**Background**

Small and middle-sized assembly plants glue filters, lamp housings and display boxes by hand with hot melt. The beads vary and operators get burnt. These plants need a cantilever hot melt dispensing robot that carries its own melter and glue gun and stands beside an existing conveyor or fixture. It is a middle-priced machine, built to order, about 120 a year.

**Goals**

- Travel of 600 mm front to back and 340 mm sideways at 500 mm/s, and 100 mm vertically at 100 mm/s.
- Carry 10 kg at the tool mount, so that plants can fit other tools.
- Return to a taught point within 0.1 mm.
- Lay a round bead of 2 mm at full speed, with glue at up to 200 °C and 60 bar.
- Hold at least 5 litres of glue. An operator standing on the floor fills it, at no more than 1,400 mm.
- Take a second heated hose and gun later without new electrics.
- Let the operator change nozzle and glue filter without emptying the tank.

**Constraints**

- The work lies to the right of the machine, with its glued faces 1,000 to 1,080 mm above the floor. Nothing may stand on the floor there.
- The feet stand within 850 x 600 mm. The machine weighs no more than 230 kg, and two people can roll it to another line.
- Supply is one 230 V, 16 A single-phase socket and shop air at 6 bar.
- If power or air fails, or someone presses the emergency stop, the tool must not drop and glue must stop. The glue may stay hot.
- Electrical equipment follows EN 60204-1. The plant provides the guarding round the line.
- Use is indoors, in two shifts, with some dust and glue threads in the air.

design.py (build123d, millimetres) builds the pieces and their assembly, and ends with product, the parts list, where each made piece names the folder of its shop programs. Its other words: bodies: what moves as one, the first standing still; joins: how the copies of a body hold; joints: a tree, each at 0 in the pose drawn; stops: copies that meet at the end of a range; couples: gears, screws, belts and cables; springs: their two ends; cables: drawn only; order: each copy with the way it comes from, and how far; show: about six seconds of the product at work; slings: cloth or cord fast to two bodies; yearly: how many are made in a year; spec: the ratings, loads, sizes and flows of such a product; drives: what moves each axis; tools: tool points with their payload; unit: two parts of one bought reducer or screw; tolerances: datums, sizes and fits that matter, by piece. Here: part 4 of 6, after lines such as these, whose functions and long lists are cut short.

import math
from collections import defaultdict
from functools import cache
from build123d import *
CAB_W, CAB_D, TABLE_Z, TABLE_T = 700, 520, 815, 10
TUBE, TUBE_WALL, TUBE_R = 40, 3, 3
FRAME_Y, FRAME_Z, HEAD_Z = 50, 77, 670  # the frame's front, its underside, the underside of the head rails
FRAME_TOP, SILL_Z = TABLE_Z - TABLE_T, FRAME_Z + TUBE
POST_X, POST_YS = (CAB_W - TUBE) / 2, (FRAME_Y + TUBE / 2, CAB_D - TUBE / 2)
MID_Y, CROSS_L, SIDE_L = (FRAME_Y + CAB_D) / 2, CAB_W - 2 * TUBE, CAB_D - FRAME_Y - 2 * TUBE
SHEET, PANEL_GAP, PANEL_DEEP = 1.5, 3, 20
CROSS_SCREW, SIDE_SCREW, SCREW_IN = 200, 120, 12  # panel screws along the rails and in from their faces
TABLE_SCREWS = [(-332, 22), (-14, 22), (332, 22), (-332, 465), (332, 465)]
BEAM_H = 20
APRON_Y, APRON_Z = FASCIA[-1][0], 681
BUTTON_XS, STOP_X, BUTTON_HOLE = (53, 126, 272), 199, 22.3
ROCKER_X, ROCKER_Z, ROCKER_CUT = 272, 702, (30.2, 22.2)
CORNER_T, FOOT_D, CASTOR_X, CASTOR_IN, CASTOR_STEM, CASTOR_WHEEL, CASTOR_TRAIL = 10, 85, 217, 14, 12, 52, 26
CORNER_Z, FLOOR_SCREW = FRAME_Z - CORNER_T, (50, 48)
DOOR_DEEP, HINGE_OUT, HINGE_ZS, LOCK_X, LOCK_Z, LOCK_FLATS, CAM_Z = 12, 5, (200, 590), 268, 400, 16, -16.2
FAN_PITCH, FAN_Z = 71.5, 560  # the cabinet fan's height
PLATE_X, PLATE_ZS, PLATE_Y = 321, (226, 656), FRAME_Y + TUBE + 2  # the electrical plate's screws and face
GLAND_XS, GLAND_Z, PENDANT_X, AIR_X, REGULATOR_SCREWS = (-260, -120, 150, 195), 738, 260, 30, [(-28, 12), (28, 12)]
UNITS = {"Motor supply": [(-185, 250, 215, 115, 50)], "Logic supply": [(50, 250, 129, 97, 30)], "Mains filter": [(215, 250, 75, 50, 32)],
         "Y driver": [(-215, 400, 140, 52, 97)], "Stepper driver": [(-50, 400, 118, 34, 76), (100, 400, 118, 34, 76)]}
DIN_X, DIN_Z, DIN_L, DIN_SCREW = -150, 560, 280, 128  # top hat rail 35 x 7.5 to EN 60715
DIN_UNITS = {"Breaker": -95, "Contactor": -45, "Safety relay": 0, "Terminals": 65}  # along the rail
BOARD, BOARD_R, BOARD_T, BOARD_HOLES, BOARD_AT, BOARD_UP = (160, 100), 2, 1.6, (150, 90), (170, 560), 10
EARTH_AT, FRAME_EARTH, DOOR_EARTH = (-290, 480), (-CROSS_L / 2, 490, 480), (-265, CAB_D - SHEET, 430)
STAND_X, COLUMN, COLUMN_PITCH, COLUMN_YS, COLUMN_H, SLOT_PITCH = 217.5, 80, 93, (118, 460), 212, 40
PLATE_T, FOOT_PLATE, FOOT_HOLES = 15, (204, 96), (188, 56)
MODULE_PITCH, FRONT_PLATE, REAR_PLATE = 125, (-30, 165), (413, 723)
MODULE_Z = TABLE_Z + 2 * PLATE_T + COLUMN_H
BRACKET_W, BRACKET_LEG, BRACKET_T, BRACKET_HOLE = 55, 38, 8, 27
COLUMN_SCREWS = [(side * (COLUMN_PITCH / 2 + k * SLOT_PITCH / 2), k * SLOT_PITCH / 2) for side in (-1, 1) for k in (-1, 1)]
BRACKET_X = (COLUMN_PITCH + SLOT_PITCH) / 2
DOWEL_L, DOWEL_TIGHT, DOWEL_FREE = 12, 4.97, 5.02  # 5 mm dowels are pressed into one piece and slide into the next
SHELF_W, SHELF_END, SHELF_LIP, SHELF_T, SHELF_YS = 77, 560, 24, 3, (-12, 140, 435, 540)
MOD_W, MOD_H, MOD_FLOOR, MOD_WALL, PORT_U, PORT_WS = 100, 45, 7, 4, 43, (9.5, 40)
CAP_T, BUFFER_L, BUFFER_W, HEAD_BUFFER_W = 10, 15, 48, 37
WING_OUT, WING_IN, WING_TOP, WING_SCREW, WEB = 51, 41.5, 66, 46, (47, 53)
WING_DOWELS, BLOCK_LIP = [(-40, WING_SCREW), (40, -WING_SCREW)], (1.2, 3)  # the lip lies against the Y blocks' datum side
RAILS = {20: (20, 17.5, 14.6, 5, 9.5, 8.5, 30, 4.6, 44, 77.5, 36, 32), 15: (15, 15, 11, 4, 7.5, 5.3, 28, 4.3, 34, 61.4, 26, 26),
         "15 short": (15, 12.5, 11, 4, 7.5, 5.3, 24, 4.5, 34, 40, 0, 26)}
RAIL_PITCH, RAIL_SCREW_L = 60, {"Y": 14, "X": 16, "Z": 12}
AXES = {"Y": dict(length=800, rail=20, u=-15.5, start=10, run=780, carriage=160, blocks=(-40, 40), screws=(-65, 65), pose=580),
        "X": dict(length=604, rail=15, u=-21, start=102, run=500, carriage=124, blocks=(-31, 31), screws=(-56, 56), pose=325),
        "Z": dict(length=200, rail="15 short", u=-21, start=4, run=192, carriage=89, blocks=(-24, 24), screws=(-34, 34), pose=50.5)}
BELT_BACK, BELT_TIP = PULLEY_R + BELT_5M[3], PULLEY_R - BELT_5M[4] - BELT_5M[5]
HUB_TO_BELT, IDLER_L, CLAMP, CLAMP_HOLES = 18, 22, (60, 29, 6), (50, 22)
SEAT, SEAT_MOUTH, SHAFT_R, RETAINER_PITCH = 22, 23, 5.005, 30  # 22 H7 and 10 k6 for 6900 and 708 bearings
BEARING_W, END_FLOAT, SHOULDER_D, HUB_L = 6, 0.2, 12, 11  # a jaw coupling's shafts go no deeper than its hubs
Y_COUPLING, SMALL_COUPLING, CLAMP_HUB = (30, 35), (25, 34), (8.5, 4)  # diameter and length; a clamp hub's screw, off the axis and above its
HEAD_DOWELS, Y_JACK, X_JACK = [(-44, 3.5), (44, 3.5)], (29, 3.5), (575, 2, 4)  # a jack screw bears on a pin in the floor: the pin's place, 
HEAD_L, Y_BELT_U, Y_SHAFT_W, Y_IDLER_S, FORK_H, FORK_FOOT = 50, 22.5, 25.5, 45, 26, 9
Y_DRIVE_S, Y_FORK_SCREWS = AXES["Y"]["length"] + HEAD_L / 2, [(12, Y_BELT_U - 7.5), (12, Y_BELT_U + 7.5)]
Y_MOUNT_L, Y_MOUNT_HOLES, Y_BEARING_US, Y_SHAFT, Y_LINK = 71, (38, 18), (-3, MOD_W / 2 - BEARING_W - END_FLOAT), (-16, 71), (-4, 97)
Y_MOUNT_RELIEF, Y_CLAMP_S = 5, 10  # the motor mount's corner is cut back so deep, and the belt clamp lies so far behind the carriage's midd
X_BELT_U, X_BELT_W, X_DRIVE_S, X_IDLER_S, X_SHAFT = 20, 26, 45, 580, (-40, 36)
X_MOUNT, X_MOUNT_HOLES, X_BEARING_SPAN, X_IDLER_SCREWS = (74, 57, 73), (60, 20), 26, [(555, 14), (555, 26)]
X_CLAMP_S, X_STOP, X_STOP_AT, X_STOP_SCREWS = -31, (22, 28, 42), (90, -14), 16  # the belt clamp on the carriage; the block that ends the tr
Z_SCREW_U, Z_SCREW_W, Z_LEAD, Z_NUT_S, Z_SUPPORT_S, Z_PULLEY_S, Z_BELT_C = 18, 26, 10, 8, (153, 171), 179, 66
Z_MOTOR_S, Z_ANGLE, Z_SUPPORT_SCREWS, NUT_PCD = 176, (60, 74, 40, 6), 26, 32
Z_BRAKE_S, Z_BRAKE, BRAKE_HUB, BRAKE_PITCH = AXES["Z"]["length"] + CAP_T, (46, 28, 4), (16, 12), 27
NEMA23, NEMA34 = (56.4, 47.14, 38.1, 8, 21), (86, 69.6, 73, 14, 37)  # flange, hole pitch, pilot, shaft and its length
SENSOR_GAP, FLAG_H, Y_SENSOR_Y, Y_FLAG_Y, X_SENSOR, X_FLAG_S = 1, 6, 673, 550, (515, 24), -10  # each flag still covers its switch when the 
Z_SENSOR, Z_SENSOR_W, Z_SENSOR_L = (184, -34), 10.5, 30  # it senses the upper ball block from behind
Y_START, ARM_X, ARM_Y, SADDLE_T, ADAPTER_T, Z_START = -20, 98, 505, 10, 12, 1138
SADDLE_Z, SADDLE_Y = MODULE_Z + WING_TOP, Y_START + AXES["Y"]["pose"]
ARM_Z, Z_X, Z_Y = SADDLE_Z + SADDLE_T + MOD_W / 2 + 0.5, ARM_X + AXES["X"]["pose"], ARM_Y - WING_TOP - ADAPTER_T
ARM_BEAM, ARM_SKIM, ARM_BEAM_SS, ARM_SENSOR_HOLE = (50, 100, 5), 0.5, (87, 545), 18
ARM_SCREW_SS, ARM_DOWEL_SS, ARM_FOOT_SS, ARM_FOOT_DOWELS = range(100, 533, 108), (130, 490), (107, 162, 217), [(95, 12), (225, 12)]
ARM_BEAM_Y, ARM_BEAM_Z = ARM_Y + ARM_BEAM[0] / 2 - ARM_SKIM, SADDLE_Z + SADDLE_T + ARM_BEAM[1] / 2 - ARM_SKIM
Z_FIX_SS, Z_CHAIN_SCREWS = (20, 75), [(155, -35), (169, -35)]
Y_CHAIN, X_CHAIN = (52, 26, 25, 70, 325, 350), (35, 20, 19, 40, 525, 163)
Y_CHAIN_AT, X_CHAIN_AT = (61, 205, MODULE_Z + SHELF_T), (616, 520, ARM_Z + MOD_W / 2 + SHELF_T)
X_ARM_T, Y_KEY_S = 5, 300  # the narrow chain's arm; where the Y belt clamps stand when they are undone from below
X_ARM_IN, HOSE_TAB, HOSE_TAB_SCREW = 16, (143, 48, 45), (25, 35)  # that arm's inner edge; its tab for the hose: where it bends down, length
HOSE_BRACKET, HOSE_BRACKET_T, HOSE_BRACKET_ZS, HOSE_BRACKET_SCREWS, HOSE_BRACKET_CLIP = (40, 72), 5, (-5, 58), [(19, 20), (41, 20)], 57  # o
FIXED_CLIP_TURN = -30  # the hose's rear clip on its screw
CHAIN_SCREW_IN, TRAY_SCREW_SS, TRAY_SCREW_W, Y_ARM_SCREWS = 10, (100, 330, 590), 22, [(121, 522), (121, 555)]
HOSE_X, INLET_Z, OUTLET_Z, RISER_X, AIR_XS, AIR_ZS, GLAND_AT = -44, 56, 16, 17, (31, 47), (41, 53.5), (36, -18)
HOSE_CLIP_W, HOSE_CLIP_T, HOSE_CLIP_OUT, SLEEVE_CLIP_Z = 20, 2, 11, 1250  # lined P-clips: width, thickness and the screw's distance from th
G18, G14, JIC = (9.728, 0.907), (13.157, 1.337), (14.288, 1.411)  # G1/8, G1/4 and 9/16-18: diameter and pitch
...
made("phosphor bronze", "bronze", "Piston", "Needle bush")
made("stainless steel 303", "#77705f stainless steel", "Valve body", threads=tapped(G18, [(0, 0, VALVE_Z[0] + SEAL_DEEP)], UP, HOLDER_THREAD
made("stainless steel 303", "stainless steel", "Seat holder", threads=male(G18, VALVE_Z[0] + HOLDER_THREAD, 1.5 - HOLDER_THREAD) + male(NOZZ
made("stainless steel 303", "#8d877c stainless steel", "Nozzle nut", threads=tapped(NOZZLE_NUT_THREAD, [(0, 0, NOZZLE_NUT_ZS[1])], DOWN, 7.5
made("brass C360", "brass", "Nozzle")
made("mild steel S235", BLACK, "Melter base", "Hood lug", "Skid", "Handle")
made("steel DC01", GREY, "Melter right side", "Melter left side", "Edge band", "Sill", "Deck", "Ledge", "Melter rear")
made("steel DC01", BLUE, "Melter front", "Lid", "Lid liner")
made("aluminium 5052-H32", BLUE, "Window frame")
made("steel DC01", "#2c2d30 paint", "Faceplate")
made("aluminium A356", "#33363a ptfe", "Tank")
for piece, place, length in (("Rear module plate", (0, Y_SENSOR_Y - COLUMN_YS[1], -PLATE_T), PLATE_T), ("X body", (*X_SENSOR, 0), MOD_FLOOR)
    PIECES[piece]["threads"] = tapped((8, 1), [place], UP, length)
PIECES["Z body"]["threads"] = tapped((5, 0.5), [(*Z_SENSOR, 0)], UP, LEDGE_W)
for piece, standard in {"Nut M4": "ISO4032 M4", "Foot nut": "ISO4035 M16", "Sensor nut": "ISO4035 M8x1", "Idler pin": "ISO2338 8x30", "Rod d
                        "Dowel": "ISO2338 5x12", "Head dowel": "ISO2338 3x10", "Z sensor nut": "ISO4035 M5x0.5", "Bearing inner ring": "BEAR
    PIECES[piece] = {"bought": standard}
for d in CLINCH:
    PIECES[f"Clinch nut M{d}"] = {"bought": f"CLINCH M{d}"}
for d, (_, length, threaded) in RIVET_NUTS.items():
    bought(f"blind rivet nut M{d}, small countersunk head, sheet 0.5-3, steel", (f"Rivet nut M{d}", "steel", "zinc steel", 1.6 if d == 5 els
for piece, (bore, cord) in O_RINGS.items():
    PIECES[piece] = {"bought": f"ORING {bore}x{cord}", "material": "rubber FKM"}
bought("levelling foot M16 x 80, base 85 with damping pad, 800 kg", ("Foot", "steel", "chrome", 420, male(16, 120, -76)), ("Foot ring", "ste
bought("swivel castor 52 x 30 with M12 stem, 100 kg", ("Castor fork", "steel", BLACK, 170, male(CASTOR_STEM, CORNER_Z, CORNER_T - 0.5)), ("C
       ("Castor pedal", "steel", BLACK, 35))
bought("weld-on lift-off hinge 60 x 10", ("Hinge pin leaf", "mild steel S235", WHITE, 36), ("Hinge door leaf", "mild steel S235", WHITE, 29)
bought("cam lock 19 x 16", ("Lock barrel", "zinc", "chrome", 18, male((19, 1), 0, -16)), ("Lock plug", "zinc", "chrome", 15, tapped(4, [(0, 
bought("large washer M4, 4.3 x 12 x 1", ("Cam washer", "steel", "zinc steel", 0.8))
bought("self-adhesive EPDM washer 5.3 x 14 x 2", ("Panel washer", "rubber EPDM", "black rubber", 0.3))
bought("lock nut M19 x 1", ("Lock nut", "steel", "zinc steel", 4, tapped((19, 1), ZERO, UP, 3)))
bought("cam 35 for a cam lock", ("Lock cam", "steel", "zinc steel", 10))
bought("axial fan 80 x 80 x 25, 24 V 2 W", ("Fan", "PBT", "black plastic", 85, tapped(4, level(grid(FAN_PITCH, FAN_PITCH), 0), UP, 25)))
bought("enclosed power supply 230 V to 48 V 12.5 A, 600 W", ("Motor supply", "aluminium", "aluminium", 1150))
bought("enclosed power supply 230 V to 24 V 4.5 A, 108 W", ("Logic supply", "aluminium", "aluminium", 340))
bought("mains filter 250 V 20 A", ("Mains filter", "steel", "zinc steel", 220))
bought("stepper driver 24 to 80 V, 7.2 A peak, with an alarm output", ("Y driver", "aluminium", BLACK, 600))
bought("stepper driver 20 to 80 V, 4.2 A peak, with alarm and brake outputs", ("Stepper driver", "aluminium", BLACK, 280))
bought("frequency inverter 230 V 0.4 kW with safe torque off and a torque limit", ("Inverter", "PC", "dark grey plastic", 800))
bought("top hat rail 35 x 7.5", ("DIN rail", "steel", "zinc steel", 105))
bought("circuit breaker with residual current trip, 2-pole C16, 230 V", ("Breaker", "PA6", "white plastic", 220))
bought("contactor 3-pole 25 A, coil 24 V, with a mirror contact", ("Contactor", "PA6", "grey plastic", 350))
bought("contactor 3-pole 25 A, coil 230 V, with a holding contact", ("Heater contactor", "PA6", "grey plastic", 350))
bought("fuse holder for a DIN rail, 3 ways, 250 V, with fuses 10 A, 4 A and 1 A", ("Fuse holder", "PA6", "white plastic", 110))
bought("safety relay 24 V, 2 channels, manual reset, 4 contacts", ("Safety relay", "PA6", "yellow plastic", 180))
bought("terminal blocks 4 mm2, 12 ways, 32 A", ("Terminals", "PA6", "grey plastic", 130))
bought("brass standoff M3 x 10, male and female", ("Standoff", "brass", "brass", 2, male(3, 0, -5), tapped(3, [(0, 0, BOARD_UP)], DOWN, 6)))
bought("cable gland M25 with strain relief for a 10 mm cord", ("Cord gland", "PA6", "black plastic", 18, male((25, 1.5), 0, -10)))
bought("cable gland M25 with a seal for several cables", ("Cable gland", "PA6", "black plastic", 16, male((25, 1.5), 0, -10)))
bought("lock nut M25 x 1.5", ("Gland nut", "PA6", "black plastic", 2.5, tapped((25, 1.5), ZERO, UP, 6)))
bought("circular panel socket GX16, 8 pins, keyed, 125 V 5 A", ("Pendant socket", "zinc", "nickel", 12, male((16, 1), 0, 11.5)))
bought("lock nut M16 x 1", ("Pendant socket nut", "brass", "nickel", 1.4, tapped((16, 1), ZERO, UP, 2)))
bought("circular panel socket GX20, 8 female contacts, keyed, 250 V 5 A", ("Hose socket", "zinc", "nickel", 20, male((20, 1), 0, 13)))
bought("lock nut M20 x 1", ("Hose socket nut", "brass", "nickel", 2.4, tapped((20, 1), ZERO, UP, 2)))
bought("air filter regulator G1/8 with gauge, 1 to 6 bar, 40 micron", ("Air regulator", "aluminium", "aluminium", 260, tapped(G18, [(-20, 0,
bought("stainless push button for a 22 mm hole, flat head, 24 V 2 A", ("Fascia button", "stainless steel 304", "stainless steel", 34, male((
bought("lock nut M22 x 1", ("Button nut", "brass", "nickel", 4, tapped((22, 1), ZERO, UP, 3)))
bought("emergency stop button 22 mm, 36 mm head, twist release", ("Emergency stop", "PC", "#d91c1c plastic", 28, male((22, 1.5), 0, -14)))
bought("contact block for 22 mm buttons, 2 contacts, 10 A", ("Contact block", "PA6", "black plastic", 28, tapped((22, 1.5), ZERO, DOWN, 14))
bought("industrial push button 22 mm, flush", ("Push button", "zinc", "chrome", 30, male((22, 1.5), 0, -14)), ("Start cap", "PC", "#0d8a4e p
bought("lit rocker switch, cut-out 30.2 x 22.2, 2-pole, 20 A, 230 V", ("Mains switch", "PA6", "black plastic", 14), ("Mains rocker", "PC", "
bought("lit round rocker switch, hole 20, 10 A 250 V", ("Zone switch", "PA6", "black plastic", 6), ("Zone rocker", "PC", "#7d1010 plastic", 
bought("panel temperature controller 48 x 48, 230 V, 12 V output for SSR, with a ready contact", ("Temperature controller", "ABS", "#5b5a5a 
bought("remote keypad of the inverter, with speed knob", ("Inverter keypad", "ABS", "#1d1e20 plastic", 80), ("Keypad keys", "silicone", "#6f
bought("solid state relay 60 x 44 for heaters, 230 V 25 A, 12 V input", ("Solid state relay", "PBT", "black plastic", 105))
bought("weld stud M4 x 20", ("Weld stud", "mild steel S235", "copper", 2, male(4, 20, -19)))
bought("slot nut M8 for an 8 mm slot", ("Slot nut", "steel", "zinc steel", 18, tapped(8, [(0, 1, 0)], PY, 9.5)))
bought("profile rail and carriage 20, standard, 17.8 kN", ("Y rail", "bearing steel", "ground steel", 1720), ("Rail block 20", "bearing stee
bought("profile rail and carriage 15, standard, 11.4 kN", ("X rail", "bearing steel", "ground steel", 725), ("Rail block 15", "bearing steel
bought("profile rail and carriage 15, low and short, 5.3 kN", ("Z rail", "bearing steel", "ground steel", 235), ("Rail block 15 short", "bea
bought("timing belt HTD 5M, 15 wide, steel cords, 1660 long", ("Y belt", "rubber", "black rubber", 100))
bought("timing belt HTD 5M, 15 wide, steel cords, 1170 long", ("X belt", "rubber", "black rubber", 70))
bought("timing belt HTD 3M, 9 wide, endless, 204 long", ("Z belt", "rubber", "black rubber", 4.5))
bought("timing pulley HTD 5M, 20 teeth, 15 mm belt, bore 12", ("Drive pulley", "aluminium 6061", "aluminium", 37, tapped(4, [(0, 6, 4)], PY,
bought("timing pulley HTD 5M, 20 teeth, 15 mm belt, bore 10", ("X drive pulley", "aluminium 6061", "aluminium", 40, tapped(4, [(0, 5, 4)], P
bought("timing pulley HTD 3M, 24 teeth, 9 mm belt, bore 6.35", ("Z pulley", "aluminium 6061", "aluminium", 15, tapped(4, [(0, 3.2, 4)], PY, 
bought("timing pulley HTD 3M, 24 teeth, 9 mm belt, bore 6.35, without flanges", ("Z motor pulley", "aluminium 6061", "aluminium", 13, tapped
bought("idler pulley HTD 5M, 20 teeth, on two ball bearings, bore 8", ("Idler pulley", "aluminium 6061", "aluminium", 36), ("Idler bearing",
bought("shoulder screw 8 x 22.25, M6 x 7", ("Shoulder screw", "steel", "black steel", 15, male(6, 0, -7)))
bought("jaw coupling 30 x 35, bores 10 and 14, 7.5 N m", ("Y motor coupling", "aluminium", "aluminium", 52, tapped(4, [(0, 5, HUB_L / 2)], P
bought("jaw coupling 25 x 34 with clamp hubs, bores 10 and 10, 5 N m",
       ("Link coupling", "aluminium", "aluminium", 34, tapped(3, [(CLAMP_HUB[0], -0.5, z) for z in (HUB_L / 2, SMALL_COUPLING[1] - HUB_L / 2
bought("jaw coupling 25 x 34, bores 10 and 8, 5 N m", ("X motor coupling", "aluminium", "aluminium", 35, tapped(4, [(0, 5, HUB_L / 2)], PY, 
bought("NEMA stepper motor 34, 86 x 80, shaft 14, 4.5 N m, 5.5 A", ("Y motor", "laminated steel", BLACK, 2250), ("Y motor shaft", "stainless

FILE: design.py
bought("NEMA stepper motor 23, 56 x 76, D shaft 8, 1.9 N m, 2.8 A", ("X motor", "laminated steel", BLACK, 1040), ("X motor shaft", "stainless steel 303", "ground steel", 16))
bought("NEMA stepper motor 23, 56 x 53, D shaft 6.35, 1.2 N m, 2.8 A", ("Z motor", "laminated steel", BLACK, 650, tapped(4, level(grid(NEMA23[1], NEMA23[1]), 0), DOWN, 6)),
       ("Z motor shaft", "stainless steel 303", "ground steel", 10))
bought("spring-applied brake 46 x 28 with hub, bore 6.35, 0.5 N m, 24 V", ("Z brake", "steel", BLACK, 235), ("Brake hub", "steel", "zinc steel", 15, tapped(4, [(0, 3.2, 5)], PY, 4.8)))
bought("ball screw and nut 12 x 10, thread 150 long, 3.9 kN", ("Ball screw", "bearing steel", "bright steel", 151, male((8, 1), Z_PULLEY_S - 1, -7)), ("Ball nut", "bearing steel", "grey steel", 130))
bought("angular contact bearing pair 708 DB, 8 x 22 x 14", ("Screw bearing inner ring", "bearing steel", "ground steel", 7), ("Screw bearing outer ring", "bearing steel", "ground steel", 20))
bought("precision lock nut M8 x 1", ("Screw lock nut", "steel", "black steel", 3.5, tapped((8, 1), ZERO, UP, 6)))
bought("rubber buffer 15 x 15, stud M4", ("Buffer", "rubber", "black rubber", 4.5, male(4, 0, -6)))
bought("inductive home switch M8 x 1, 24 V, 2 mm", ("Home switch", "brass", "nickel", 22, male((8, 1), -4, -75)))
bought("inductive home switch M5 x 0.5, 24 V, 1.5 mm", ("Z home switch", "stainless steel 303", "stainless steel", 4, male((5, 0.5), 0, 4 - Z_SENSOR_L)))
bought("drag chain 26 x 52, radius 70, with steel end brackets", ("Y drag chain", "PA6", "#1b1b1d plastic", 410), flexible=True)
bought("drag chain 26 x 52, radius 70, with steel end brackets", ("Y chain end", "steel", "black steel", 34, tapped(4, chain_end_screws(Y_CHAIN), UP, 4)))
bought("drag chain 20 x 35, radius 40, with steel end brackets", ("X drag chain", "PA6", "#2a2b2d plastic", 230), flexible=True)
bought("drag chain 20 x 35, radius 40, with steel end brackets", ("X chain end", "steel", "black steel", 22, tapped(4, chain_end_screws(X_CHAIN), UP, 4)))
bought("adjustable elbow G1/4 with FKM seal to 9/16-18 flare, 250 bar", ("Hose elbow", "stainless steel 304", "stainless steel", 65, [thread(True, G14, (10, 0, INLET_Z), NX, 10), thread(True, JIC, (HOSE_X, 0, ELBOW_TOP), DOWN, 12)]))
bought("adapter G1/4 with FKM seal to 9/16-18 flare, 250 bar", ("Hose adapter", "stainless steel 304", "stainless steel", 34, male(G14, 0, -10), male(JIC, 20, -12)))
bought("end of the heated hose, bore 8, 230 V 250 W with sensor and thermal fuse, 230 C, 158 bar", ("Hose nut", "stainless steel 304", "stainless steel", 52, tapped(JIC, [(0, 0, -9)], UP, 9)), ("Hose cuff", "PPS", "black plastic", 110))
bought("corrugated sleeve 54", ("Hose sleeve", "PA6", "#121214 plastic", 95))
bought("steel P-clip 54 x 20 with a silicone lining, for M6", ("Sleeve clip", "steel", "black rubber", 38))
bought("steel P-clip 42 x 20 with a silicone lining, for M6", ("Hose clip", "steel", "black rubber", 31))
bought("polished stainless guide ring 60 x 8 with a lug for M6", ("Hose guide", "stainless steel 304", "stainless steel", 97))
bought("aluminium spacer 14 x 6.6 x 28", ("Clip spacer", "aluminium", "aluminium", 9))
bought("spring-energised PTFE rod seal 3 x 8 x 3, 200 bar, 260 C", ("Glue seal", "PTFE", "dark grey plastic", 0.3), flexible=True)
bought("lapped tungsten carbide valve seat 5 x 1.5 x 3", ("Valve seat", "tungsten carbide", "grey steel", 0.8))
bought("compression fitting G1/8 with FKM seal, 6 mm tube", ("Pipe fitting", "stainless steel 304", "stainless steel", 12, male(G18, 0, -7)))
bought("pneumatic solenoid valve 5/2, G1/8, 24 V 3 W", ("Solenoid valve", "aluminium", "#e4e0d8 aluminium", 55, tapped(G18, [(x - SOLENOID_X, 0, 0) for x in AIR_XS], UP, 8), tapped(G18, [(x, 0, SOLENOID_H) for x in SOLENOID_TOPS], DOWN, 8)),
       ("Solenoid coil", "PBT", "black plastic", 55), ("Solenoid end", "PBT", "black plastic", 5))
bought("silencer G1/8, sintered bronze", ("Silencer", "brass", "brass", 7, male(G18, 0, -6)))
bought("push-in pneumatic fitting G1/8, 6 mm tube, 10 bar", ("Air fitting", "brass", "nickel", 14, male(G18, 0, -6)))
bought("screw plug G1/8 with sealing ring", ("Glue plug", "steel", "grey steel", 10, male(G18, 0, -8)))
bought("sealing plug M8, taper thread", ("Riser plug", "steel", "grey steel", 3, male(8, 0, -8)))
bought("cable gland M10, brass, with a silicone seal for two leads", ("Gun gland", "brass", "nickel", 10, male(10, 0, -6)))
bought("round sealing lock nut M6 with FKM thread seal", ("Adjuster nut", "stainless steel 303", "stainless steel", 15, tapped(6, ZERO, UP, 10)))
bought("screw-in thermocouple K, M4", ("Temperature sensor", "stainless steel 304", "stainless steel", 2.5, male(4, 0, -5)))
bought("screw-in cartridge heater M10, 8 x 26, 230 V 120 W with thermal fuse", ("Gun heater", "stainless steel 304", "stainless steel", 12, male(10, 0, -6)))
bought("screw-in cartridge heater M10, 8 x 80, 230 V 400 W", ("Tank heater", "stainless steel 304", "stainless steel", 27, male(10, 0, -6)))
bought("earth stud M4 with ring lug, toothed lock washer and nut", ("Earth stud", "brass", "brass", 3.5, male(4, 0, -5)))
bought("earth weld stud M4 with ring lug, toothed lock washer and nut", ("Earth weld stud", "mild steel S235", "zinc steel", 2.7))
bought("silicone grommet for a 35 hole, bore 28", ("Partition grommet", "silicone", "black rubber", 5.3))
bought("silicone grommet for a 52 hole, bore 43", ("Hose grommet", "silicone", "black rubber", 9))
bought("rubber grommet for an 18 hole in 5 mm, bore 10", ("Beam grommet", "rubber", "black rubber", 2.4))
bought("ceramic bimetal thermostat, 230 C, opens when hot, 16 A", ("Overheat thermostat", "ceramic", "white ceramic", 6))
bought("glass fibre insulation blanket with foil, 11 thick", ("Insulating jacket", "glass fibre felt", "aluminium", 220))
bought("moulded cable socket, 4 pins, keyed, 250 V 5 A", ("Spare plug", "PVC", "black plastic", 6))
bought("P-clip 6, nylon", ("Cable clip", "PA6", "white plastic", 0.5))
bought("fabric tape, 10 wide", ("Tape band", "fabric", "black fabric", 0.4))
bought("cable tie 2.5 x 100, cut short", ("Cable tie", "PA6", "black plastic", 0.1))
bought("hot melt gear pump 3 cm3 a turn, 70 bar, keyed shaft 15", ("Gear pump", "tool steel", "grey steel", 1100), ("Pump rotor", "tool steel", "ground steel", 68))
bought("three-phase gear motor 230 V 200 W, 25:1, 20 N m, keyed shaft 15", ("Pump gearmotor", "aluminium", BLACK, 4600), ("Gearmotor shaft", "steel", "ground steel", 70))
bought("filter cartridge M20 x 1.5, 100 mesh, with FKM seals at head and nose", ("Glue filter", "stainless steel 304", "stainless steel", 90, male((20, 1.5), 0, -13)))
bought("steatite spacer 20 x 6.6 x 15", ("Tank foot", "ceramic", "white ceramic", 11))
bought("steatite spacer 16 x 6.6 x 15", ("Motor spacer", "ceramic", "white ceramic", 7))
bought("angle drain valve G1/4 with a key-operated spindle, stainless, PTFE packing, 250 C", ("Drain valve", "stainless steel 304", "stainless steel", 75, male(G14, 0, -10)))
bought("screw plug G1/4 with sealing ring", ("Outlet plug", "steel", "grey steel", 20, male(G14, 0, -10)))
bought("glass fibre insulation blanket with foil, 8 thick", ("Manifold lagging", "glass fibre felt", "aluminium", 25))
bought("screw-in cartridge heater M10, 8 x 80, 230 V 160 W with thermal fuse", ("Manifold heater", "stainless steel 304", "stainless steel", 27, male(10, 0, -6)))
bought("temperature controller for a DIN rail, 230 V, with a fused 2 A output and a ready contact", ("Manifold controller", "PA6", "grey plastic", 130))
bought("blind silicone grommet for a 52 hole", ("Blind grommet", "silicone", "black rubber", 14))
bought("weld pin 6 x 4", ("Weld pin", "mild steel S235", "copper", 0.9))
bought("bypass relief valve cartridge G1/4 with FKM seals, 10 to 70 bar", ("Bypass valve", "steel", "zinc steel", 42, male(G14, 0, -10)))


# ---------------------------------------------------------------- places, bodies and order

PLACES, BODIES, JOINS, ORDER = defaultdict(list), defaultdict(list, frame=[]), [], []
SCREWS = {"Cap screw": "ISO4762", "Button screw": "ISO7380", "Countersunk screw": "ISO10642", "Set screw": "ISO4026"}
CAP, BUTTON, SUNK, SET = SCREWS
HOME, MOVING = Location(), ("arm", "x slide", "z slide")


def back(way):
    return tuple(-v for v in way)


def join(how, first, second):
    JOINS.extend([a, b, how] for a in first for b in second)


class Bench:
    """Where copies are put together: its coordinates, the body that they go to, and its steps."""

    def __init__(self, frame=HOME, body="frame", steps=None, shakes=False):
        self.frame, self.body, self.steps, self.shakes = frame, body, ORDER if steps is None else steps, shakes or body in MOVING

    def on(self, frame=HOME, body=None):
        return Bench(self.frame * frame, body or self.body, self.steps, self.shakes)

    def aside(self, frame=HOME, body=None):
        return Bench(self.frame * frame, body or self.body, [], self.shakes)

    def point(self, p):
        return [round(v, 3) for v in (self.frame * Pos(p)).position]

    def way(self, d):
        return [round(b - a, 4) for a, b in zip((self.frame * Pos(0, 0, 0)).position, (self.frame * Pos(d)).position)]

    def add(self, piece, *places, body=None):
        names = []
        for place in places or [HOME]:
            PLACES[piece].append(self.frame * (place if isinstance(place, Location) else Pos(place)))
            names.append(f"{piece}-{len(PLACES[piece])}")
        BODIES[body or self.body] += names
        return names

    def step(self, names, way=UP, travel=150):
        """way: where they come from, a list of moves outward, or how they are laid in place."""
        words = {"in_place": way} if isinstance(way, str) else {"path": [self.way(m) for m in way]} if isinstance(way, list) else {"from": self.way(way), "travel": travel}
        self.steps.append({"put": names, **words})
        return names

    def put(self, piece, *places, way=UP, travel=150, body=None):
        return self.step(self.add(piece, *places, body=body), way, travel)

    def screw(self, kind, d, length, points, out=UP, body=None, way=None, locked=True):
        """Screws whose heads bear on points and face out. Where things turn or shake they get thread lock; on gun and pump, the grade for 230 C."""
        piece = f"{kind} M{d}x{length}" + ", thread lock" * (locked and self.shakes)
        PIECES[piece] = {"bought": f"{SCREWS[kind]} M{d}x{length}", "finish": "zinc steel"}
        return self.put(piece, *[at(p, out) for p in points], way=way or out, travel=length + 25, body=body)

    def clinch(self, d, points, out, sheet, way=None):
        """Nuts pressed into the face of a sheet that looks toward out."""
        join("press", self.put(f"Clinch nut M{d}", *[at(p, out) for p in points], way=way or out, travel=30), sheet)

    def rivet(self, d, points, out, tube):
        join("stake", self.put(f"Rivet nut M{d}", *[at(p, out) for p in points], way=out, travel=40), tube)  # the setting tool pulls its neck to a collar

    def dowel(self, points, out, piece, deep=DOWEL_L / 2, way=None):
        """Pins pressed so deep into a face that looks toward out."""
        join("press", self.put("Dowel", *[at(p, out) * Pos(0, 0, -deep) for p in points], way=way or out, travel=80), piece)

    def earth(self, point, out, metal, way=None):
        """The stud is welded on before the metal is coated, and masked; its lug, washer and nut go on with the wire"""
        join("weld", self.put("Earth weld stud", at(point, out), way=way or out, travel=40), metal)

    def fit(self, name, bench, way=UP, travel=150):
        self.steps.append({"group": name, "steps": bench.steps})
        self.step(["@" + name], way, travel)


def head_washers(panel, sheet, h, screw):
    join("glue", panel.put("Panel washer", *[at((x, h / 2, SCREW_IN), PY) for x in (-screw, screw)], way=PY, travel=30), sheet)  # self-adhesive


def build_cabinet():
    b = Bench()
    top, rails = FRAME_TOP - TUBE / 2, (FRAME_Z + TUBE / 2, HEAD_Z + TUBE / 2)
    # MIG welded frame: the side rails, the posts against their ends, then the cross rails
    sides, side_rails = {}, {}
    for sx in (-1, 1):
        low = b.put("Side rail", at((sx * POST_X, MID_Y, rails[0]), UP, (0, sx, 0)))
        high = b.put("Top rail", at((sx * POST_X, MID_Y, top), DOWN, (0, -sx, 0)))
        side_rails[sx] = low, high
        for y, way in zip(POST_YS, (NY, PY)):
            sides[sx, y] = b.put("Post", at((sx * POST_X, y, (FRAME_Z + FRAME_TOP) / 2), back(way), (0, 0, sx * way[1])), way=way)
            join("weld", sides[sx, y], low + high)
    front, rear = POST_YS
    cross = {}
    for y, z, up, along in ((front, rails[0], UP, PX), (front, rails[1], DOWN, NX), (front, top, DOWN, NX), (rear, rails[0], UP, NX), (rear, rails[1], PY, NX), (rear, top, PY, NX)):
        cross[y, z] = b.put("Cross rail", at((0, y, z), up, along), way=NY if y == front else PY)
        join("weld", cross[y, z], sides[-1, y] + sides[1, y])
    beam = b.put("Console beam", (0, FRAME_Y - TUBE / 2, FRAME_TOP - BEAM_H / 2), way=NY)
    join("weld", beam, cross[front, top])
    for (sx, y), post in sides.items():
        sy = 1 if y == front else -1
        plate = b.put("Corner plate", at((sx * POST_X, y, FRAME_Z - CORNER_T / 2), (0, 0, -sx * sy), (-sx, 0, 0)), way=DOWN)
        join("weld", plate, post + cross[y, rails[0]])
    apron = b.put("Apron", (0, 0, APRON_Z), way=NY)
    fascia = b.put("Fascia", (0, 0, TABLE_Z), way=NY)
    join("weld", apron, cross[front, rails[1]] + fascia)
    for sx in (-1, 1):
        join("weld", b.put("Cheek", (sx * (CAB_W - SHEET) / 2, 0, APRON_Z), way=(sx, 0, 0)), apron + fascia + beam)
    join("weld", b.put("Lock tab", at((CROSS_L / 2, CAB_D - DOOR_DEEP, LOCK_Z), NY, PX), way=PY), sides[1, rear])
    hinges = [(PANEL_GAP / 2 - CROSS_L / 2, CAB_D + HINGE_OUT, z) for z in HINGE_ZS]
    join("weld", b.put("Hinge pin leaf", *hinges, way=PY), sides[-1, rear])
    b.earth(FRAME_EARTH, PX, sides[-1, rear])
    # Rivet nuts, set after coating
    across = lambda y, z: [(x, y, z) for x in (-CROSS_SCREW, CROSS_SCREW)]
    b.rivet(5, across(FRAME_Y + SCREW_IN, SILL_Z), UP, cross[front, rails[0]])
    b.rivet(5, across(FRAME_Y + SCREW_IN, HEAD_Z), DOWN, cross[front, rails[1]])
    for z, rail in zip(GLAND_SCREW_ZS, (rails[1], top)):
        b.rivet(5, across(CAB_D, z), PY, cross[rear, rail])
    b.rivet(6, level(TABLE_SCREWS[:3], FRAME_TOP), UP, beam)
    for (sx, (low, high)), screw in zip(side_rails.items(), TABLE_SCREWS[3:]):
        for z, out, rail in ((SILL_Z, UP, low), (FRAME_TOP - TUBE, DOWN, high)):
            b.rivet(5, [(sx * (CAB_W / 2 - SCREW_IN), MID_Y + y, z) for y in (-SIDE_SCREW, SIDE_SCREW)], out, rail)
        b.rivet(6, [(*screw, FRAME_TOP)], UP, high)
        b.rivet(5, [(sx * PLATE_X, FRAME_Y + TUBE, z) for z in PLATE_ZS], PY, sides[sx, front])
    for sx, y in sides:
        sy = 1 if y == front else -1
        fork = b.on(Location((sx * CASTOR_X, y + sy * CASTOR_IN, 0), (0, 0, sy * (-105 if sx < 0 else -40))))
        axle = at((CASTOR_TRAIL, 0, CASTOR_WHEEL / 2), PY)
        fork.step(fork.add("Castor fork") + fork.add("Castor wheel", axle) + fork.add("Castor hub", axle) + (fork.add("Castor pedal") if sx < 0 else []), DOWN)
        foot = b.aside(Pos(sx * POST_X, y, 0))
        foot.step(foot.add("Foot") + foot.add("Foot ring") + foot.add("Foot pad"))
        foot.put("Foot nut", (0, 0, CORNER_Z - 8))
        b.fit(f"foot {len(PLACES['Foot'])}", foot, DOWN)
    b.put("Floor", (0, MID_Y, FRAME_Z), way=[(0, 0, 60), (0, 500, 0)])
    b.screw(BUTTON, 5, 10, [(x, MID_Y + y, FRAME_Z + SHEET) for x, y in floor_screws()])
    for x in (*BUTTON_XS, STOP_X):
        face = b.on(Pos(0, 0, TABLE_Z) * fascia_place(x))
        face.put("Emergency stop" if x == STOP_X else "Fascia button", travel=60)
        piece, z, reach = ("Contact block", -SHEET, 57) if x == STOP_X else ("Button nut", -SHEET - 3, 74)
        b.step(face.add(piece, (0, 0, z)), [face.way((0, 0, -reach)), (0, 600, 0)])
    face = b.on(at((ROCKER_X, APRON_Y, ROCKER_Z), NY))
    switch = face.add("Mains switch")
    face.step(switch + face.add("Mains rocker"), travel=60)
    join("snap", switch, apron)
    panel = b.aside(at((0, FRAME_Y, SILL_Z + FRONT_H / 2), PY, NX))
    head_washers(panel, panel.put("Front panel"), FRONT_H, CROSS_SCREW)
    b.fit("front panel", panel, NY)
    for z, out, length in ((SILL_Z + SHEET, UP, 12), (SILL_Z + FRONT_H - SHEET, DOWN, 16)):
        b.screw(BUTTON, 5, length, across(FRAME_Y + SCREW_IN, z), out)
    # The electrical plate is fitted out aside; y points out of it
    e = b.aside()
    plate, posts = e.put("Electrical plate", (0, PLATE_Y, 0)), grid(*BOARD_HOLES, *BOARD_AT)
    on_plate = lambda x, z, up=0: (x, PLATE_Y + up, z)
    for d, points in ((4, PLATE_NUTS), (3, posts)):
        e.clinch(d, [on_plate(x, z, -2) for x, z in points], NY, plate)
    for piece, units in UNITS.items():
        e.put(piece, *[at(on_plate(*unit[:2]), PY, NX) for unit in units], way=PY)
    e.screw(BUTTON, 4, 8, [on_plate(x, z, 2) for x, z in UNIT_SCREWS], PY)
    rail = e.put("DIN rail", at(on_plate(DIN_X, DIN_Z), PY, NX), way=PY)
    e.screw(BUTTON, 4, 6, [on_plate(DIN_X + x, DIN_Z, 1) for x in (-DIN_SCREW, DIN_SCREW)], PY)
    for piece, x in DIN_UNITS.items():
        join("snap", e.put(piece, at(on_plate(DIN_X + x, DIN_Z, 7.5), PY, NX), way=PY), rail)
    e.put("Earth stud", at(on_plate(*EARTH_AT), PY), way=PY)
    e.put("Standoff", *[at(on_plate(x, z), PY) for x, z in posts], way=PY)
    e.put("Control board", at(on_plate(*BOARD_AT, BOARD_UP), PY, NX), way=PY)
    e.screw(BUTTON, 3, 6, [on_plate(x, z, BOARD_UP + BOARD_T) for x, z in posts], PY)
    b.fit("electrics", e, [(0, 30, 0), (760, 0, 0)])
    for sx in (-1, 1):
        b.screw(BUTTON, 5, 12, [on_plate(sx * PLATE_X, z) for z in PLATE_ZS], PY, way=[(0, 40, 0), (sx * 100, 0, 0)])
    g = b.aside()
    g.clinch(4, [(AIR_X + x, CAB_D, GLAND_Z + z) for x, z in REGULATOR_SCREWS], NY, g.put("Gland plate", (0, CAB_D, GLAND_Z)))
    g.put("Cord gland", at((GLAND_XS[0], CAB_D + 2, GLAND_Z), PY), way=PY)
    g.put("Cable gland", *[at((x, CAB_D + 2, GLAND_Z), PY) for x in GLAND_XS[1:]], way=PY)
    g.put("Gland nut", *[at((x, CAB_D, GLAND_Z), NY) for x in GLAND_XS], way=NY)
    g.put("Pendant socket", at((PENDANT_X, CAB_D, GLAND_Z), PY), way=NY)
    g.put("Pendant socket nut", at((PENDANT_X, CAB_D + 2, GLAND_Z), PY), way=PY)
    g.put("Air regulator", at((AIR_X, CAB_D + 2, GLAND_Z), PY, NX), way=PY)
    g.screw(BUTTON, 4, 8, [(AIR_X + x, CAB_D + 4, GLAND_Z + z) for x, z in REGULATOR_SCREWS], PY)
    for sx in (-1, 1):
        g.put("Air fitting", at((AIR_X + sx * 20, CAB_D + 2 + REGULATOR_PORT, GLAND_Z), (sx, 0, 0)), way=(sx, 0, 0), travel=40)
    b.fit("gland plate", g, PY)
    b.screw(BUTTON, 5, 12, [(x, CAB_D + 2, z) for x in (-CROSS_SCREW, CROSS_SCREW) for z in GLAND_SCREW_ZS], PY)
    b.put("Top plate", (0, 0, TABLE_Z))
    b.screw(SUNK, 6, 25, level(TABLE_SCREWS, TABLE_Z))


def close_cabinet():
    b = Bench()
    for sx in (-1, 1):
        panel = b.aside(at((sx * CAB_W / 2, MID_Y, SILL_Z + SIDE_H / 2), (-sx, 0, 0), (0, -sx, 0)))
        head_washers(panel, panel.put("Side panel"), SIDE_H, SIDE_SCREW)
        if sx < 0:
            panel.put("Fan", (0, SIDE_FAN, SHEET))
            panel.screw(BUTTON, 4, 12, level(grid(FAN_PITCH, FAN_PITCH, 0, SIDE_FAN), 0), DOWN)
        b.fit("left panel" if sx < 0 else "right panel", panel, (sx, 0, 0))
        for z, out, length in ((SILL_Z + SHEET, UP, 12), (SILL_Z + SIDE_H - SHEET, DOWN, 16)):
            b.screw(BUTTON, 5, length, [(sx * (CAB_W / 2 - SCREW_IN), MID_Y + y, z) for y in (-SIDE_SCREW, SIDE_SCREW)], out, way=[(0, 0, 130 * out[2]), (-sx * 100, 0, 0), (0, 500, 0)])
    d = b.aside(body="door")
    door = d.put("Door", at((0, CAB_D, (HEAD_Z + SILL_Z) / 2), NY, PX))
    join("weld", d.put("Hinge door leaf", *[(PANEL_GAP / 2 - CROSS_L / 2, CAB_D + HINGE_OUT, z) for z in HINGE_ZS], way=PY), door)
    lock = d.on(at((LOCK_X, CAB_D, LOCK_Z), PY, PX))
    lock.step(lock.add("Lock barrel") + lock.add("Lock plug", body="lock"))
    lock.put("Lock nut", (0, 0, -SHEET - 3), way=DOWN)
    lock.put("Lock cam", Location((0, 0, CAM_Z), (0, 0, -90)), way=DOWN, body="lock")
    lock.put("Cam washer", at((0, 0, CAM_Z - 2), DOWN), way=DOWN, body="lock")
    lock.shakes = True
    lock.screw(BUTTON, 4, 6, [(0, 0, CAM_Z - 3)], DOWN, "lock")
    d.earth(DOOR_EARTH, NY, door)
    b.steps.append({"group": "door", "steps": d.steps})
    b.steps.append({"put": ["@door"], "path": [[0, 0, 25], [0, 150, 0]], "turn": {"at": [PANEL_GAP / 2 - CROSS_L / 2, CAB_D + HINGE_OUT, 0], "axis": list(UP), "angle": 90}})


def build_stands():
    b = Bench(Pos(STAND_X, 0, 0), shakes=True)
    top = MODULE_Z - PLATE_T
    for y, way, plate in zip(COLUMN_YS, (-1, 1), ("Front module plate", "Rear module plate")):
        s = b.aside(Pos(0, y, 0))
        s.put("Foot plate", (0, 0, TABLE_Z))
        s.put("Column", *[(x, 0, TABLE_Z + PLATE_T) for x in (-COLUMN_PITCH / 2, COLUMN_PITCH / 2)])
        s.screw(CAP, 8, 25, level(COLUMN_SCREWS, TABLE_Z + 9), DOWN)
        b.fit("front stand" if way < 0 else "rear stand", s)
        s = b.on(Pos(0, y, 0))
        s.screw(CAP, 6, 16, level(grid(*FOOT_HOLES), TABLE_Z + PLATE_T - 7))
        xs, face = (-BRACKET_X, BRACKET_X), way * COLUMN / 2
        s.put("Slot nut", *[at((x, face, top - BRACKET_HOLE), UP, (-way, 0, 0)) for x in xs])
        s.put(plate, (0, 0, MODULE_Z))
        s.screw(CAP, 8, 25, level(COLUMN_SCREWS, MODULE_Z - 9))
        s.put("Column bracket", *[at((x, face, top), DOWN, (-way, 0, 0)) for x in xs], way=(0, way, 0))
        s.screw(CAP, 8, 18, [(x, face + way * BRACKET_T, top - BRACKET_HOLE) for x in xs], (0, way, 0))
        s.screw(CAP, 8, 20, [(x, face + way * BRACKET_HOLE, top - BRACKET_T) for x in xs], DOWN)


def lay_rail(m, axis, moving):
    """The rail with its blocks, screwed into the body against its shoulder."""
    a, size = AXES[axis], AXES[axis]["rail"]
    body = m.put(f"{axis} body")
    m.put(f"{axis} rail", (a["start"], a["u"], MOD_FLOOR))
    m.screw(CAP, RAILS[size][3], RAIL_SCREW_L[axis], level(rail_screws(axis), MOD_FLOOR + RAILS[size][1] - RAILS[size][5]))
    for s in a["blocks"][::-1]:
        m.put(f"Rail block {size}", (a["pose"] + s, a["u"], MOD_FLOOR), way=NX, travel=a["length"] + 60, body=moving)
    return body


def mount_carriage(m, axis, slide, name):
    screw = RAILS[AXES[axis]["rail"]][3]
    m.fit(name, slide)
    m.screw(CAP, screw, 20 if axis == "Z" else 16, [(AXES[axis]["pose"] + s, u, WEB[1] - (5 if screw == 5 else 6)) for s, u in block_screws(axis)], body=slide.body)

def cap_module(m, axis, ends=(PX, NX)):
    """End caps with their buffers; on Y the rear one's screws hold the drive head too."""
    for out in ends:
        s, turn = (module_end(axis), 180) if out == PX else (0, 0)
        cap = m.aside(Location((s, 0, 0), (0, 0, turn)))
        piece = "Brake cap" if axis == "Z" and turn else "End cap"
        plate = cap.put(piece)
        long = axis == "Y" and turn
        if axis == "Z":
            join("glue", cap.put("Z stop pad", at((0, AXES["Z"]["u"] * (-1 if turn else 1), 44), NX), way=PX), plate)
        elif (axis, turn) in (("Y", 0), ("X", 180)):  # at their other ends the drive head and the stop block have the buffer
            cap.put("Buffer", at((0, 0, BUFFER_W), PX), way=PX)
        m.fit(f"{piece.lower()} {len(PLACES[piece])}", cap, out)
        m.screw(CAP, 4, 70 if long else 16, [(s + out[0] * (CAP_T - 4), u, w) for u, w in PORTS], out)


def cover_module(m, axis):
    m.put(f"{axis} cover", way=PX if axis == "X" else NX, travel=module_end(axis) + 60)
    m.screw(SUNK, 3, 8, cover_screws(axis))


def bearing(m, place, rotor, way):
    """Only its inner ring is pressed, and only on that ring; the outer one slides into its seat."""
    outer, inner = m.add("Bearing outer ring", place), m.add("Bearing inner ring", place, body=rotor)
    m.step(outer + inner, way)
    return inner


def link_screw(h, u):
    h.screw(CAP, 3, 10, [(-CLAMP_HUB[0], u, Y_SHAFT_W + CLAMP_HUB[1])], body="y rotor")


def build_y_module(b, side):
    """Both are alike but for the shaft: the left one takes the motor, the right one follows by the link coupling."""
    word = "left" if side < 0 else "right"
    m = b.aside(at((STAND_X + side * MODULE_PITCH / 2, Y_START, MODULE_Z), UP, PY))
    body = lay_rail(m, "Y", "arm")
    m.dowel([(Y_JACK[0], Y_BELT_U, MOD_FLOOR)], UP, body)
    if side < 0:
        m.dowel(Y_FLOOR_DOWELS, DOWN, body, 6.5)
    idler, axle = m.aside(), at((Y_IDLER_S, Y_BELT_U, Y_SHAFT_W), PY, PX)
    fork = idler.put("Idler fork", (0, Y_BELT_U, MOD_FLOOR))
    race = idler.add("Idler bearing", axle)
    idler.step(race + idler.add("Idler pulley", axle, body=f"{word} idler"))
    join("press", idler.put("Idler pin", axle * Pos(0, 0, -15), way=PY), fork + race)
    m.fit(f"{word} idler", idler)
    m.screw(SET, 4, 16, [(Y_JACK[0] - 2.5 - 16, Y_BELT_U, MOD_FLOOR + Y_JACK[1])], NX)
    m.screw(CAP, 5, 14, level(Y_FORK_SCREWS, MOD_FLOOR + FORK_FOOT))
    h = m.aside(Pos(Y_DRIVE_S, 0, 0))
    head = h.put("Drive head")
    h.put("Buffer", at((-HEAD_L / 2, -5, HEAD_BUFFER_W), NX), way=NX)
    join("press", h.put("Head dowel", *[at((5 - HEAD_L / 2, u, w), NX) for u, w in HEAD_DOWELS], way=NX, travel=40), head)
    spindle = at((0, 0, Y_SHAFT_W), PY, NX)
    rings = bearing(h, spindle * Pos(0, 0, Y_BEARING_US[0]), "y rotor", PY)
    h.put("Drive pulley", spindle * Pos(0, 0, Y_HUB_U), body="y rotor")
    s = h.aside()  # the shaft takes its outer bearing first; a hollow anvil backs the inner one's ring through the head's wall while the shaft is pressed home
    rod = s.put("Y drive shaft" if side < 0 else "Y link shaft", spindle, body="y rotor")
    join("press", rod, rings + bearing(s, spindle * Pos(0, 0, Y_BEARING_US[1]), "y rotor", PY))
    join("clamp", ["Link coupling-1"], rod)
    h.fit(f"{word} shaft", s, PY)
    h.screw(SET, 4, 6, [(0, Y_HUB_U + 4, Y_SHAFT_W + 11.3)], body="y rotor")
    if side > 0:  # on the left the motor mount holds the outer bearing
        h.put("Bearing retainer", at((0, MOD_W / 2, Y_SHAFT_W), PY, PX), way=PY)
        h.screw(BUTTON, 3, 6, [(k * RETAINER_PITCH / 2, MOD_W / 2 + 2, Y_SHAFT_W) for k in (-1, 1)], PY)
    else:
        h.put("Link coupling", spindle * Pos(0, 0, Y_SHAFT[0] + HUB_L - SMALL_COUPLING[1]), way=NY, travel=80, body="y rotor")
        link_screw(h, Y_SHAFT[0] + HUB_L / 2)
        face = MOD_W / 2 + Y_MOUNT_L
        h.put("Y motor mount", at((0, MOD_W / 2, Y_SHAFT_W), PY, PX), way=PY)
        h.screw(CAP, 5, 16, [(s, MOD_W / 2 + 8, w) for s, w in grid(*Y_MOUNT_HOLES, 0, Y_SHAFT_W)], PY, way=[(0, 100, 0)])
        h.put("Y motor coupling", spindle * Pos(0, 0, Y_SHAFT[1] - HUB_L), way=PY, body="y rotor")
        motor = at((0, face, Y_SHAFT_W), NY, PX)
        h.step(h.add("Y motor", motor) + h.add("Y motor shaft", motor, body="y rotor"), PY)
        h.screw(CAP, 6, 20, [(s, face + 9, w) for s, w in grid(NEMA34[1], NEMA34[1], 0, Y_SHAFT_W)], PY)
        h.screw(SET, 4, 6, [(0, u, Y_SHAFT_W + r) for u, r in zip(Y_SET_US, (10.3, 12.3))], body="y rotor", way=[(0, 0, 90)])
    m.fit(f"{word} drive head", h, PX)
    cap_module(m, "Y", [PX])
    slide = m.aside(Pos(AXES["Y"]["pose"], 0, 0), "arm")
    carrier = slide.put("Y carriage")
    if side < 0:
        slide.dowel(level(WING_DOWELS, WING_TOP), UP, carrier)
    slide.put("Belt clamp", (Y_CLAMP_S, Y_BELT_U, Y_SHAFT_W + BELT_TIP), way=DOWN)
    slide.screw(BUTTON, 4, 16, level(grid(*CLAMP_HOLES, Y_CLAMP_S, Y_BELT_U), Y_SHAFT_W + BELT_TIP - CLAMP[2]), DOWN)
    mount_carriage(m, "Y", slide, f"{word} carriage")
    m.put("Y belt", axle, way="threaded")  # its ends are clamped before the carriage is screwed down, and the idler is jacked tight last
    cap_module(m, "Y", [NX])  # the front cap covers the jack screw
    return m


HOSE_BRACKET_AT = (STAND_X - (MODULE_PITCH + MOD_W) / 2 - HOSE_BRACKET_U, Y_START + Y_DRIVE_S + NEMA34[0] / 2, MODULE_Z + Y_SHAFT_W)
FIXED_CLIP = Pos(HOSE_BRACKET_AT) * Location((0, HOSE_BRACKET_CLIP, HOSE_BRACKET_ZS[1]), (0, 0, FIXED_CLIP_TURN))
HOSE_GUIDE = Pos(Z_X, Z_Y, chain_top(X_CHAIN, X_CHAIN_AT)) * HOSE_TAB_PLACE * Pos(*HOSE_TAB_SCREW, 0)


def carry_hose(c, piece):
    c.put(piece)
    c.screw(BUTTON, 6, 10, [(0, 0, 2 * HOSE_CLIP_T)])


def build_y_axis():
    b = Bench(shakes=True)
    left, right = build_y_module(b, -1), build_y_module(b, 1)
    screw_down = lambda side: b.screw(BUTTON, 6, 16, [(STAND_X + x, y, MODULE_Z + MOD_FLOOR) for x, y in module_screws(side)], way=[(0, 0, 90)])
    b.fit("left module", left)
    screw_down(-1)
    b.fit("right module", right, PX, 250)
    b.put("Home switch", (STAND_X, Y_SENSOR_Y, SADDLE_Z - FLAG_H - SENSOR_GAP))
    b.put("Sensor nut", (STAND_X, Y_SENSOR_Y, MODULE_Z - PLATE_T - 4), way=DOWN)
    a, top = b.on(body="arm"), SADDLE_Z + SADDLE_T
    s = a.aside()
    saddle = s.put("Saddle", (STAND_X, SADDLE_Y, SADDLE_Z))
    s.put("Home flag", at((STAND_X, Y_FLAG_Y, SADDLE_Z), DOWN), way=DOWN)
    s.dowel([(ARM_X + x, ARM_BEAM_Y + y, top) for x, y in ARM_FOOT_DOWELS], UP, saddle, 7.5)
    a.fit("saddle", s)
    a.screw(CAP, 5, 16, [(STAND_X + x, SADDLE_Y + y, top - 5) for x, y in Y_WINGS])
    # The saddle, run from end to end, sets the right module parallel as its screws are tightened; the link's second hub, clamped last, puts both belts in step
    screw_down(1)
    link_screw(b.on(left.frame * Pos(Y_DRIVE_S, 0, 0)), Y_LINK[1] - MODULE_PITCH - HUB_L / 2)
    for module in (left, right):
        cover_module(b.on(module.frame), "Y")
    h = b.on(Pos(HOSE_BRACKET_AT))
    h.put("Hose bracket", way=PY)
    h.screw(BUTTON, 6, 16, [(HOSE_BRACKET_U - u, HOSE_BRACKET_T, w) for u, w in HOSE_BRACKET_SCREWS], PY)
    carry_hose(b.on(FIXED_CLIP), "Hose clip")
    b.put("Chain shelf", (SHELF_X, 0, MODULE_Z), way=NX, travel=80)
    b.screw(BUTTON, 5, 10, [(SHELF_X - SHELF_T, y, MODULE_Z - PLATE_T / 2) for y in SHELF_YS], NX)
    ends = lay_chain(b.on(at(Y_CHAIN_AT, UP, NY)), "Y", Y_CHAIN, "arm")
    a.put("Y chain arm", (*Y_CHAIN_AT[:2], top))
    a.screw(BUTTON, 5, 10, level(Y_ARM_SCREWS, top + SHELF_T))
    Bench(ends, "arm").screw(BUTTON, 4, 8, [(s, u, -SHELF_T) for s, u, _ in chain_end_screws(Y_CHAIN)], DOWN)


def lay_chain(c, axis, chain, moving):
    """Screws the lower end down and gives the upper end's place."""
    lower, upper = Pos(-chain[4], 0, 0), at((-chain[5], 0, 2 * chain[3] + chain[1]), DOWN, PX)
    links, ends = c.add(f"{axis} drag chain"), c.add(f"{axis} chain end", lower) + c.add(f"{axis} chain end", upper, body=moving)
    c.step(links + ends)
    c.on(lower).screw(BUTTON, 4, 8, [(s, u, -SHELF_T) for s, u, _ in chain_end_screws(chain)], DOWN)
    return c.frame * upper


X_FRAME, Z_FRAME = at((ARM_X, ARM_Y, ARM_Z), NY, PX), at((Z_X, Z_Y, Z_START), NY, UP)


def build_x_axis():
    b = Bench(body="arm")
    m = b.aside(X_FRAME)
    body = lay_rail(m, "X", "x slide")
    m.dowel([(s, 0, 0) for s in ARM_DOWEL_SS], DOWN, body, 6.5)
    m.dowel([(*X_JACK[:2], MOD_FLOOR)], UP, body)
    s = m.aside(Pos(*X_STOP_AT, 0))
    s.put("Stop block", (0, 0, MOD_FLOOR))
    s.put("Buffer", at((X_STOP[0] / 2, 0, STOP_BUFFER_W), PX), way=PX)
    m.fit("x stop", s)
    m.screw(CAP, 5, 40, level(STOP_SCREWS, MOD_FLOOR + X_STOP[2] - 8))
    m.put("Idler plate", (X_IDLER_S, X_BELT_U, MOD_FLOOR))
    m.screw(SET, 4, 16, [(X_JACK[0] + 2.5 + 16, X_JACK[1], MOD_FLOOR + X_JACK[2])], PX)
    m.screw(BUTTON, 5, 16, level(X_IDLER_SCREWS, X_BELT_W - IDLER_L / 2))
    axle = Pos(X_IDLER_S, X_BELT_U, X_BELT_W)
    m.step(m.add("Idler bearing", axle) + m.add("Idler pulley", axle, body="x idler"))
    m.put("Shoulder screw", axle * Pos(0, 0, -IDLER_L / 2))
    d, spindle = m.aside(Pos(X_DRIVE_S, X_BELT_U, 0)), at(x=PY)
    d.put("X motor mount", at(z=DOWN, x=PX))
    s = d.aside()
    rod = s.put("X drive shaft", spindle, body="x rotor")
    for w, way in zip(X_BEARING_WS, (DOWN, UP)):
        join("press", rod, bearing(s, Pos(0, 0, w), "x rotor", way))
    d.fit("x shaft", s)
    m.fit("x drive", d, DOWN)
    d = m.on(Pos(X_DRIVE_S, X_BELT_U, 0))
    d.screw(CAP, 5, 55, level(grid(*X_MOUNT_HOLES), -X_MOUNT_GRIP), DOWN, way=[(0, 0, -110)])
    d.put("X motor coupling", at((0, 0, X_SHAFT[0] + HUB_L), DOWN, NY), way=DOWN, body="x rotor")
    motor = spindle * Pos(0, 0, -X_MOUNT[2])
    d.step(d.add("X motor", motor) + d.add("X motor shaft", motor, body="x rotor"), DOWN)
    d.screw(CAP, 4, 12, level(grid(NEMA23[1], NEMA23[1]), -X_MOUNT[2] - 5), DOWN, way=[(0, 0, -110)])
    d.put("X drive pulley", spindle * Pos(0, 0, X_HUB_W), body="x rotor")
    d.screw(SET, 4, 6, [(-10.3, 0, X_HUB_W + 4), (-10.3, 0, X_SET_WS[0]), (-9.5, 0, X_SET_WS[1])], NX, "x rotor", [(-90, 0, 0)])
    m.put("Home switch", (*X_SENSOR, WEB[0] - FLAG_H - SENSOR_GAP), way=DOWN)
    m.put("Sensor nut", (*X_SENSOR, -4), way=DOWN)
    slide = m.aside(Pos(AXES["X"]["pose"], 0, 0), "x slide")
    slide.dowel(level(WING_DOWELS, WING_TOP), UP, slide.put("X carriage"))
    slide.put("Home flag", at((X_FLAG_S, X_SENSOR[1], WEB[0]), DOWN), way=DOWN)
    slide.put("Clamp block", way=DOWN)
    slide.screw(SUNK, 4, 12, level(X_CLAMP_SCREWS, WEB[1]))
    slide.put("Belt clamp", at((X_CLAMP_S, X_BELT_U - BELT_TIP, X_BELT_W), NY, PX), way=PY)
    slide.screw(BUTTON, 4, 16, [(s, X_BELT_U - BELT_TIP + CLAMP[2], w) for s, w in grid(*CLAMP_HOLES, X_CLAMP_S, X_BELT_W)], PY)
    mount_carriage(m, "X", slide, "x carriage")
    m.put("X belt", (X_DRIVE_S, X_BELT_U, X_BELT_W), way="threaded")  # its ends are clamped before the carriage is screwed down, and the idler is jacked tight last
    cap_module(m, "X")
    cover_module(m, "X")
    wall = ARM_BEAM[2] - ARM_SKIM
    Bench(body="arm", steps=m.steps).put("Arm beam", (ARM_X, ARM_BEAM_Y, ARM_BEAM_Z), way=PY, travel=200)
    m.screw(CAP, 6, 12, level(ARM_SCREWS, -wall), DOWN, way=[(0, 0, -90)])
    m.put("Beam grommet", (*X_SENSOR, ARM_SKIM - ARM_BEAM[0]), way=DOWN)
    b.fit("arm", m, UP, 200)
    b.screw(CAP, 8, 14, [(ARM_X + s, ARM_BEAM_Y, SADDLE_Z + SADDLE_T + wall) for s in ARM_FOOT_SS], way=[(0, 0, 140)])
    top = ARM_Z + MOD_W / 2
    t = b.aside()
    t.put("Chain tray", (ARM_X, ARM_Y, top))
    lay_chain(t.on(Pos(X_CHAIN_AT)), "X", X_CHAIN, "x slide")
    b.fit("tray", t)
    b.screw(SUNK, 3, 8, [(ARM_X + s, ARM_Y - TRAY_SCREW_W, top + SHELF_T) for s in TRAY_SCREW_SS])


def build_z_axis():
    b = Bench(body="x slide")
    m = b.aside(Z_FRAME)
    m.dowel([(s, 0, 0) for s in Z_FIX_SS], DOWN, lay_rail(m, "Z", "z slide"), 6.5)
    s, axis = m.aside(), at((0, Z_SCREW_U, Z_SCREW_W), PX, PY)
    s.put("Screw support")
    pair = axis * Pos(0, 0, Z_SUPPORT_S[1] - 14)
    outer, inner = s.add("Screw bearing outer ring", pair), s.add("Screw bearing inner ring", pair, body="z screw")
    s.step(outer + inner, PX)
    s.put("Bearing retainer", axis * Pos(0, 0, Z_SUPPORT_S[1]), way=PX)
    s.screw(BUTTON, 3, 6, [(Z_SUPPORT_S[1] + 2, u, w) for u, w in RETAINER_SCREWS], PX)
    n = s.aside(body="z slide")
    screw = n.add("Ball screw", axis, body="z screw")
    n.step(screw + n.add("Ball nut", axis * Pos(0, 0, Z_NUT_S)))
    n.put("Nut block", way=PX, travel=220)
    n.screw(CAP, 4, 16, [(Z_NUT_S + 4.2, u, w) for u, w in NUT_SCREWS], NX)
    s.fit("ball screw", n, NX)
    join("press", inner, screw)  # a push fit, which the lock nut clamps against the shoulder
    s.put("Screw lock nut", axis * Pos(0, 0, Z_SUPPORT_S[1]), way=PX, body="z screw")
    s.put("Z pulley", axis * Pos(0, 0, Z_PULLEY_S), way=PX, body="z screw")
    s.screw(SET, 4, 4, [(Z_PULLEY_S + 4, Z_SCREW_U, Z_SCREW_W + 6.7)], body="z screw")
    m.fit("screw drive", s)
    m.put("Z motor bracket", way=DOWN)
    m.screw(CAP, 5, 20, level(SUPPORT_SCREWS, -Z_ANGLE[3]), DOWN)
    d, motor = m.aside(), at((Z_MOTOR_S, Z_SCREW_U, Z_MOTOR_W), PX, PY)
    d.step(d.add("Z motor", motor) + d.add("Z motor shaft", motor, body="z rotor"))
    d.put("Z motor pulley", motor * Pos(0, 0, Z_PULLEY_S - Z_MOTOR_S), way=PX, body="z rotor")
    d.screw(SET, 4, 4, [(Z_PULLEY_S + 4, Z_SCREW_U, Z_MOTOR_W + 6.7)], body="z rotor")
    m.fit("z motor", d, NX, 200)
    corners = grid(NEMA23[1], NEMA23[1], Z_SCREW_U, Z_MOTOR_W)
    m.put("Washer M4", *[at((Z_MOTOR_S + Z_ANGLE[3], u, w), PX) for u, w in corners], way=PX)
    m.screw(BUTTON, 4, 12, [(Z_MOTOR_S + Z_ANGLE[3] + 0.8, u, w) for u, w in corners], PX)
    m.put("Z belt", at((Z_PULLEY_S + 13.85, Z_SCREW_U, Z_MOTOR_W), PX, UP), way="wound")  # endless: it goes round the screw's pulley, and slides onto the motor's, which has no flange, before the motor is tightened
    m.put("Belt guard", at((Z_MOTOR_S + 27, Z_SCREW_U, 0), NX, PY), way=PX)
    for side in (-1, 1):
        m.screw(BUTTON, 3, 6, [(Z_MOTOR_S + Z_ANGLE[3] / 2, Z_SCREW_U + side * (Z_ANGLE[0] / 2 + SHEET), GUARD_SCREW_W)], (0, side, 0))
    m.put("Z home switch", (*Z_SENSOR, Z_SENSOR_W), way=DOWN)
    m.put("Z sensor nut", (*Z_SENSOR, -2.5), way=DOWN)
    slide = m.aside(Pos(AXES["Z"]["pose"], 0, 0), "z slide")
    slide.put("Z carriage")
    mount_carriage(m, "Z", slide, "z carriage")
    m.screw(SUNK, 5, 12, level(NUT_BLOCK_SCREWS, WEB[1]), body="z slide")
    cap_module(m, "Z")
    # The brake grips the screw itself, so that it holds the tool even when the belt is broken
    m.put("Brake hub", axis * Pos(0, 0, Z_BRAKE_S + 1), way=PX, body="z screw")
    m.screw(SET, 4, 4, [(Z_BRAKE_S + 6, Z_SCREW_U, Z_SCREW_W + 6.7)], body="z screw")
    m.put("Z brake", axis * Pos(0, 0, Z_BRAKE_S), way=PX)
    m.screw(CAP, 3, 30, [(Z_BRAKE_S + Z_BRAKE[1] - Z_BRAKE[2], u, w) for u, w in grid(BRAKE_PITCH, BRAKE_PITCH, Z_SCREW_U, Z_SCREW_W)], PX)
    cover_module(m, "Z")
    z = Bench(body="x slide", steps=m.steps)
    z.put("X chain arm", (Z_X, Z_Y, chain_top(X_CHAIN, X_CHAIN_AT)), way=PY)
    m.screw(BUTTON, 4, 12, level(Z_CHAIN_SCREWS, -X_ARM_T), DOWN)
    adapter = X_FRAME * Pos(AXES["X"]["pose"], 0, WING_TOP)
    z.on(adapter).put("Z adapter", way=DOWN)
    m.screw(CAP, 6, 12, level(Z_FIX, 6.5 - ADAPTER_T), DOWN)
    b.fit("z unit", m, [(0, -10, 0), (0, 0, 250)])
    b.on(adapter).screw(CAP, 5, 16, level(wing_screws("X"), ADAPTER_T - 6))
    b.on(Pos(X_CHAIN_AT)).screw(BUTTON, 4, 10, level(chain_screws(X_CHAIN, False), 2 * X_CHAIN[3] + X_CHAIN[1] + X_ARM_T))
    carry_hose(b.on(HOSE_GUIDE), "Hose guide")


def hose_end(h):
    nut, cuff = h.add("Hose nut"), h.add("Hose cuff")
    h.step(nut + cuff, travel=100)
    join("crimp", nut, cuff)  # by the hose's maker; the nut swivels on its nipple
    return cuff
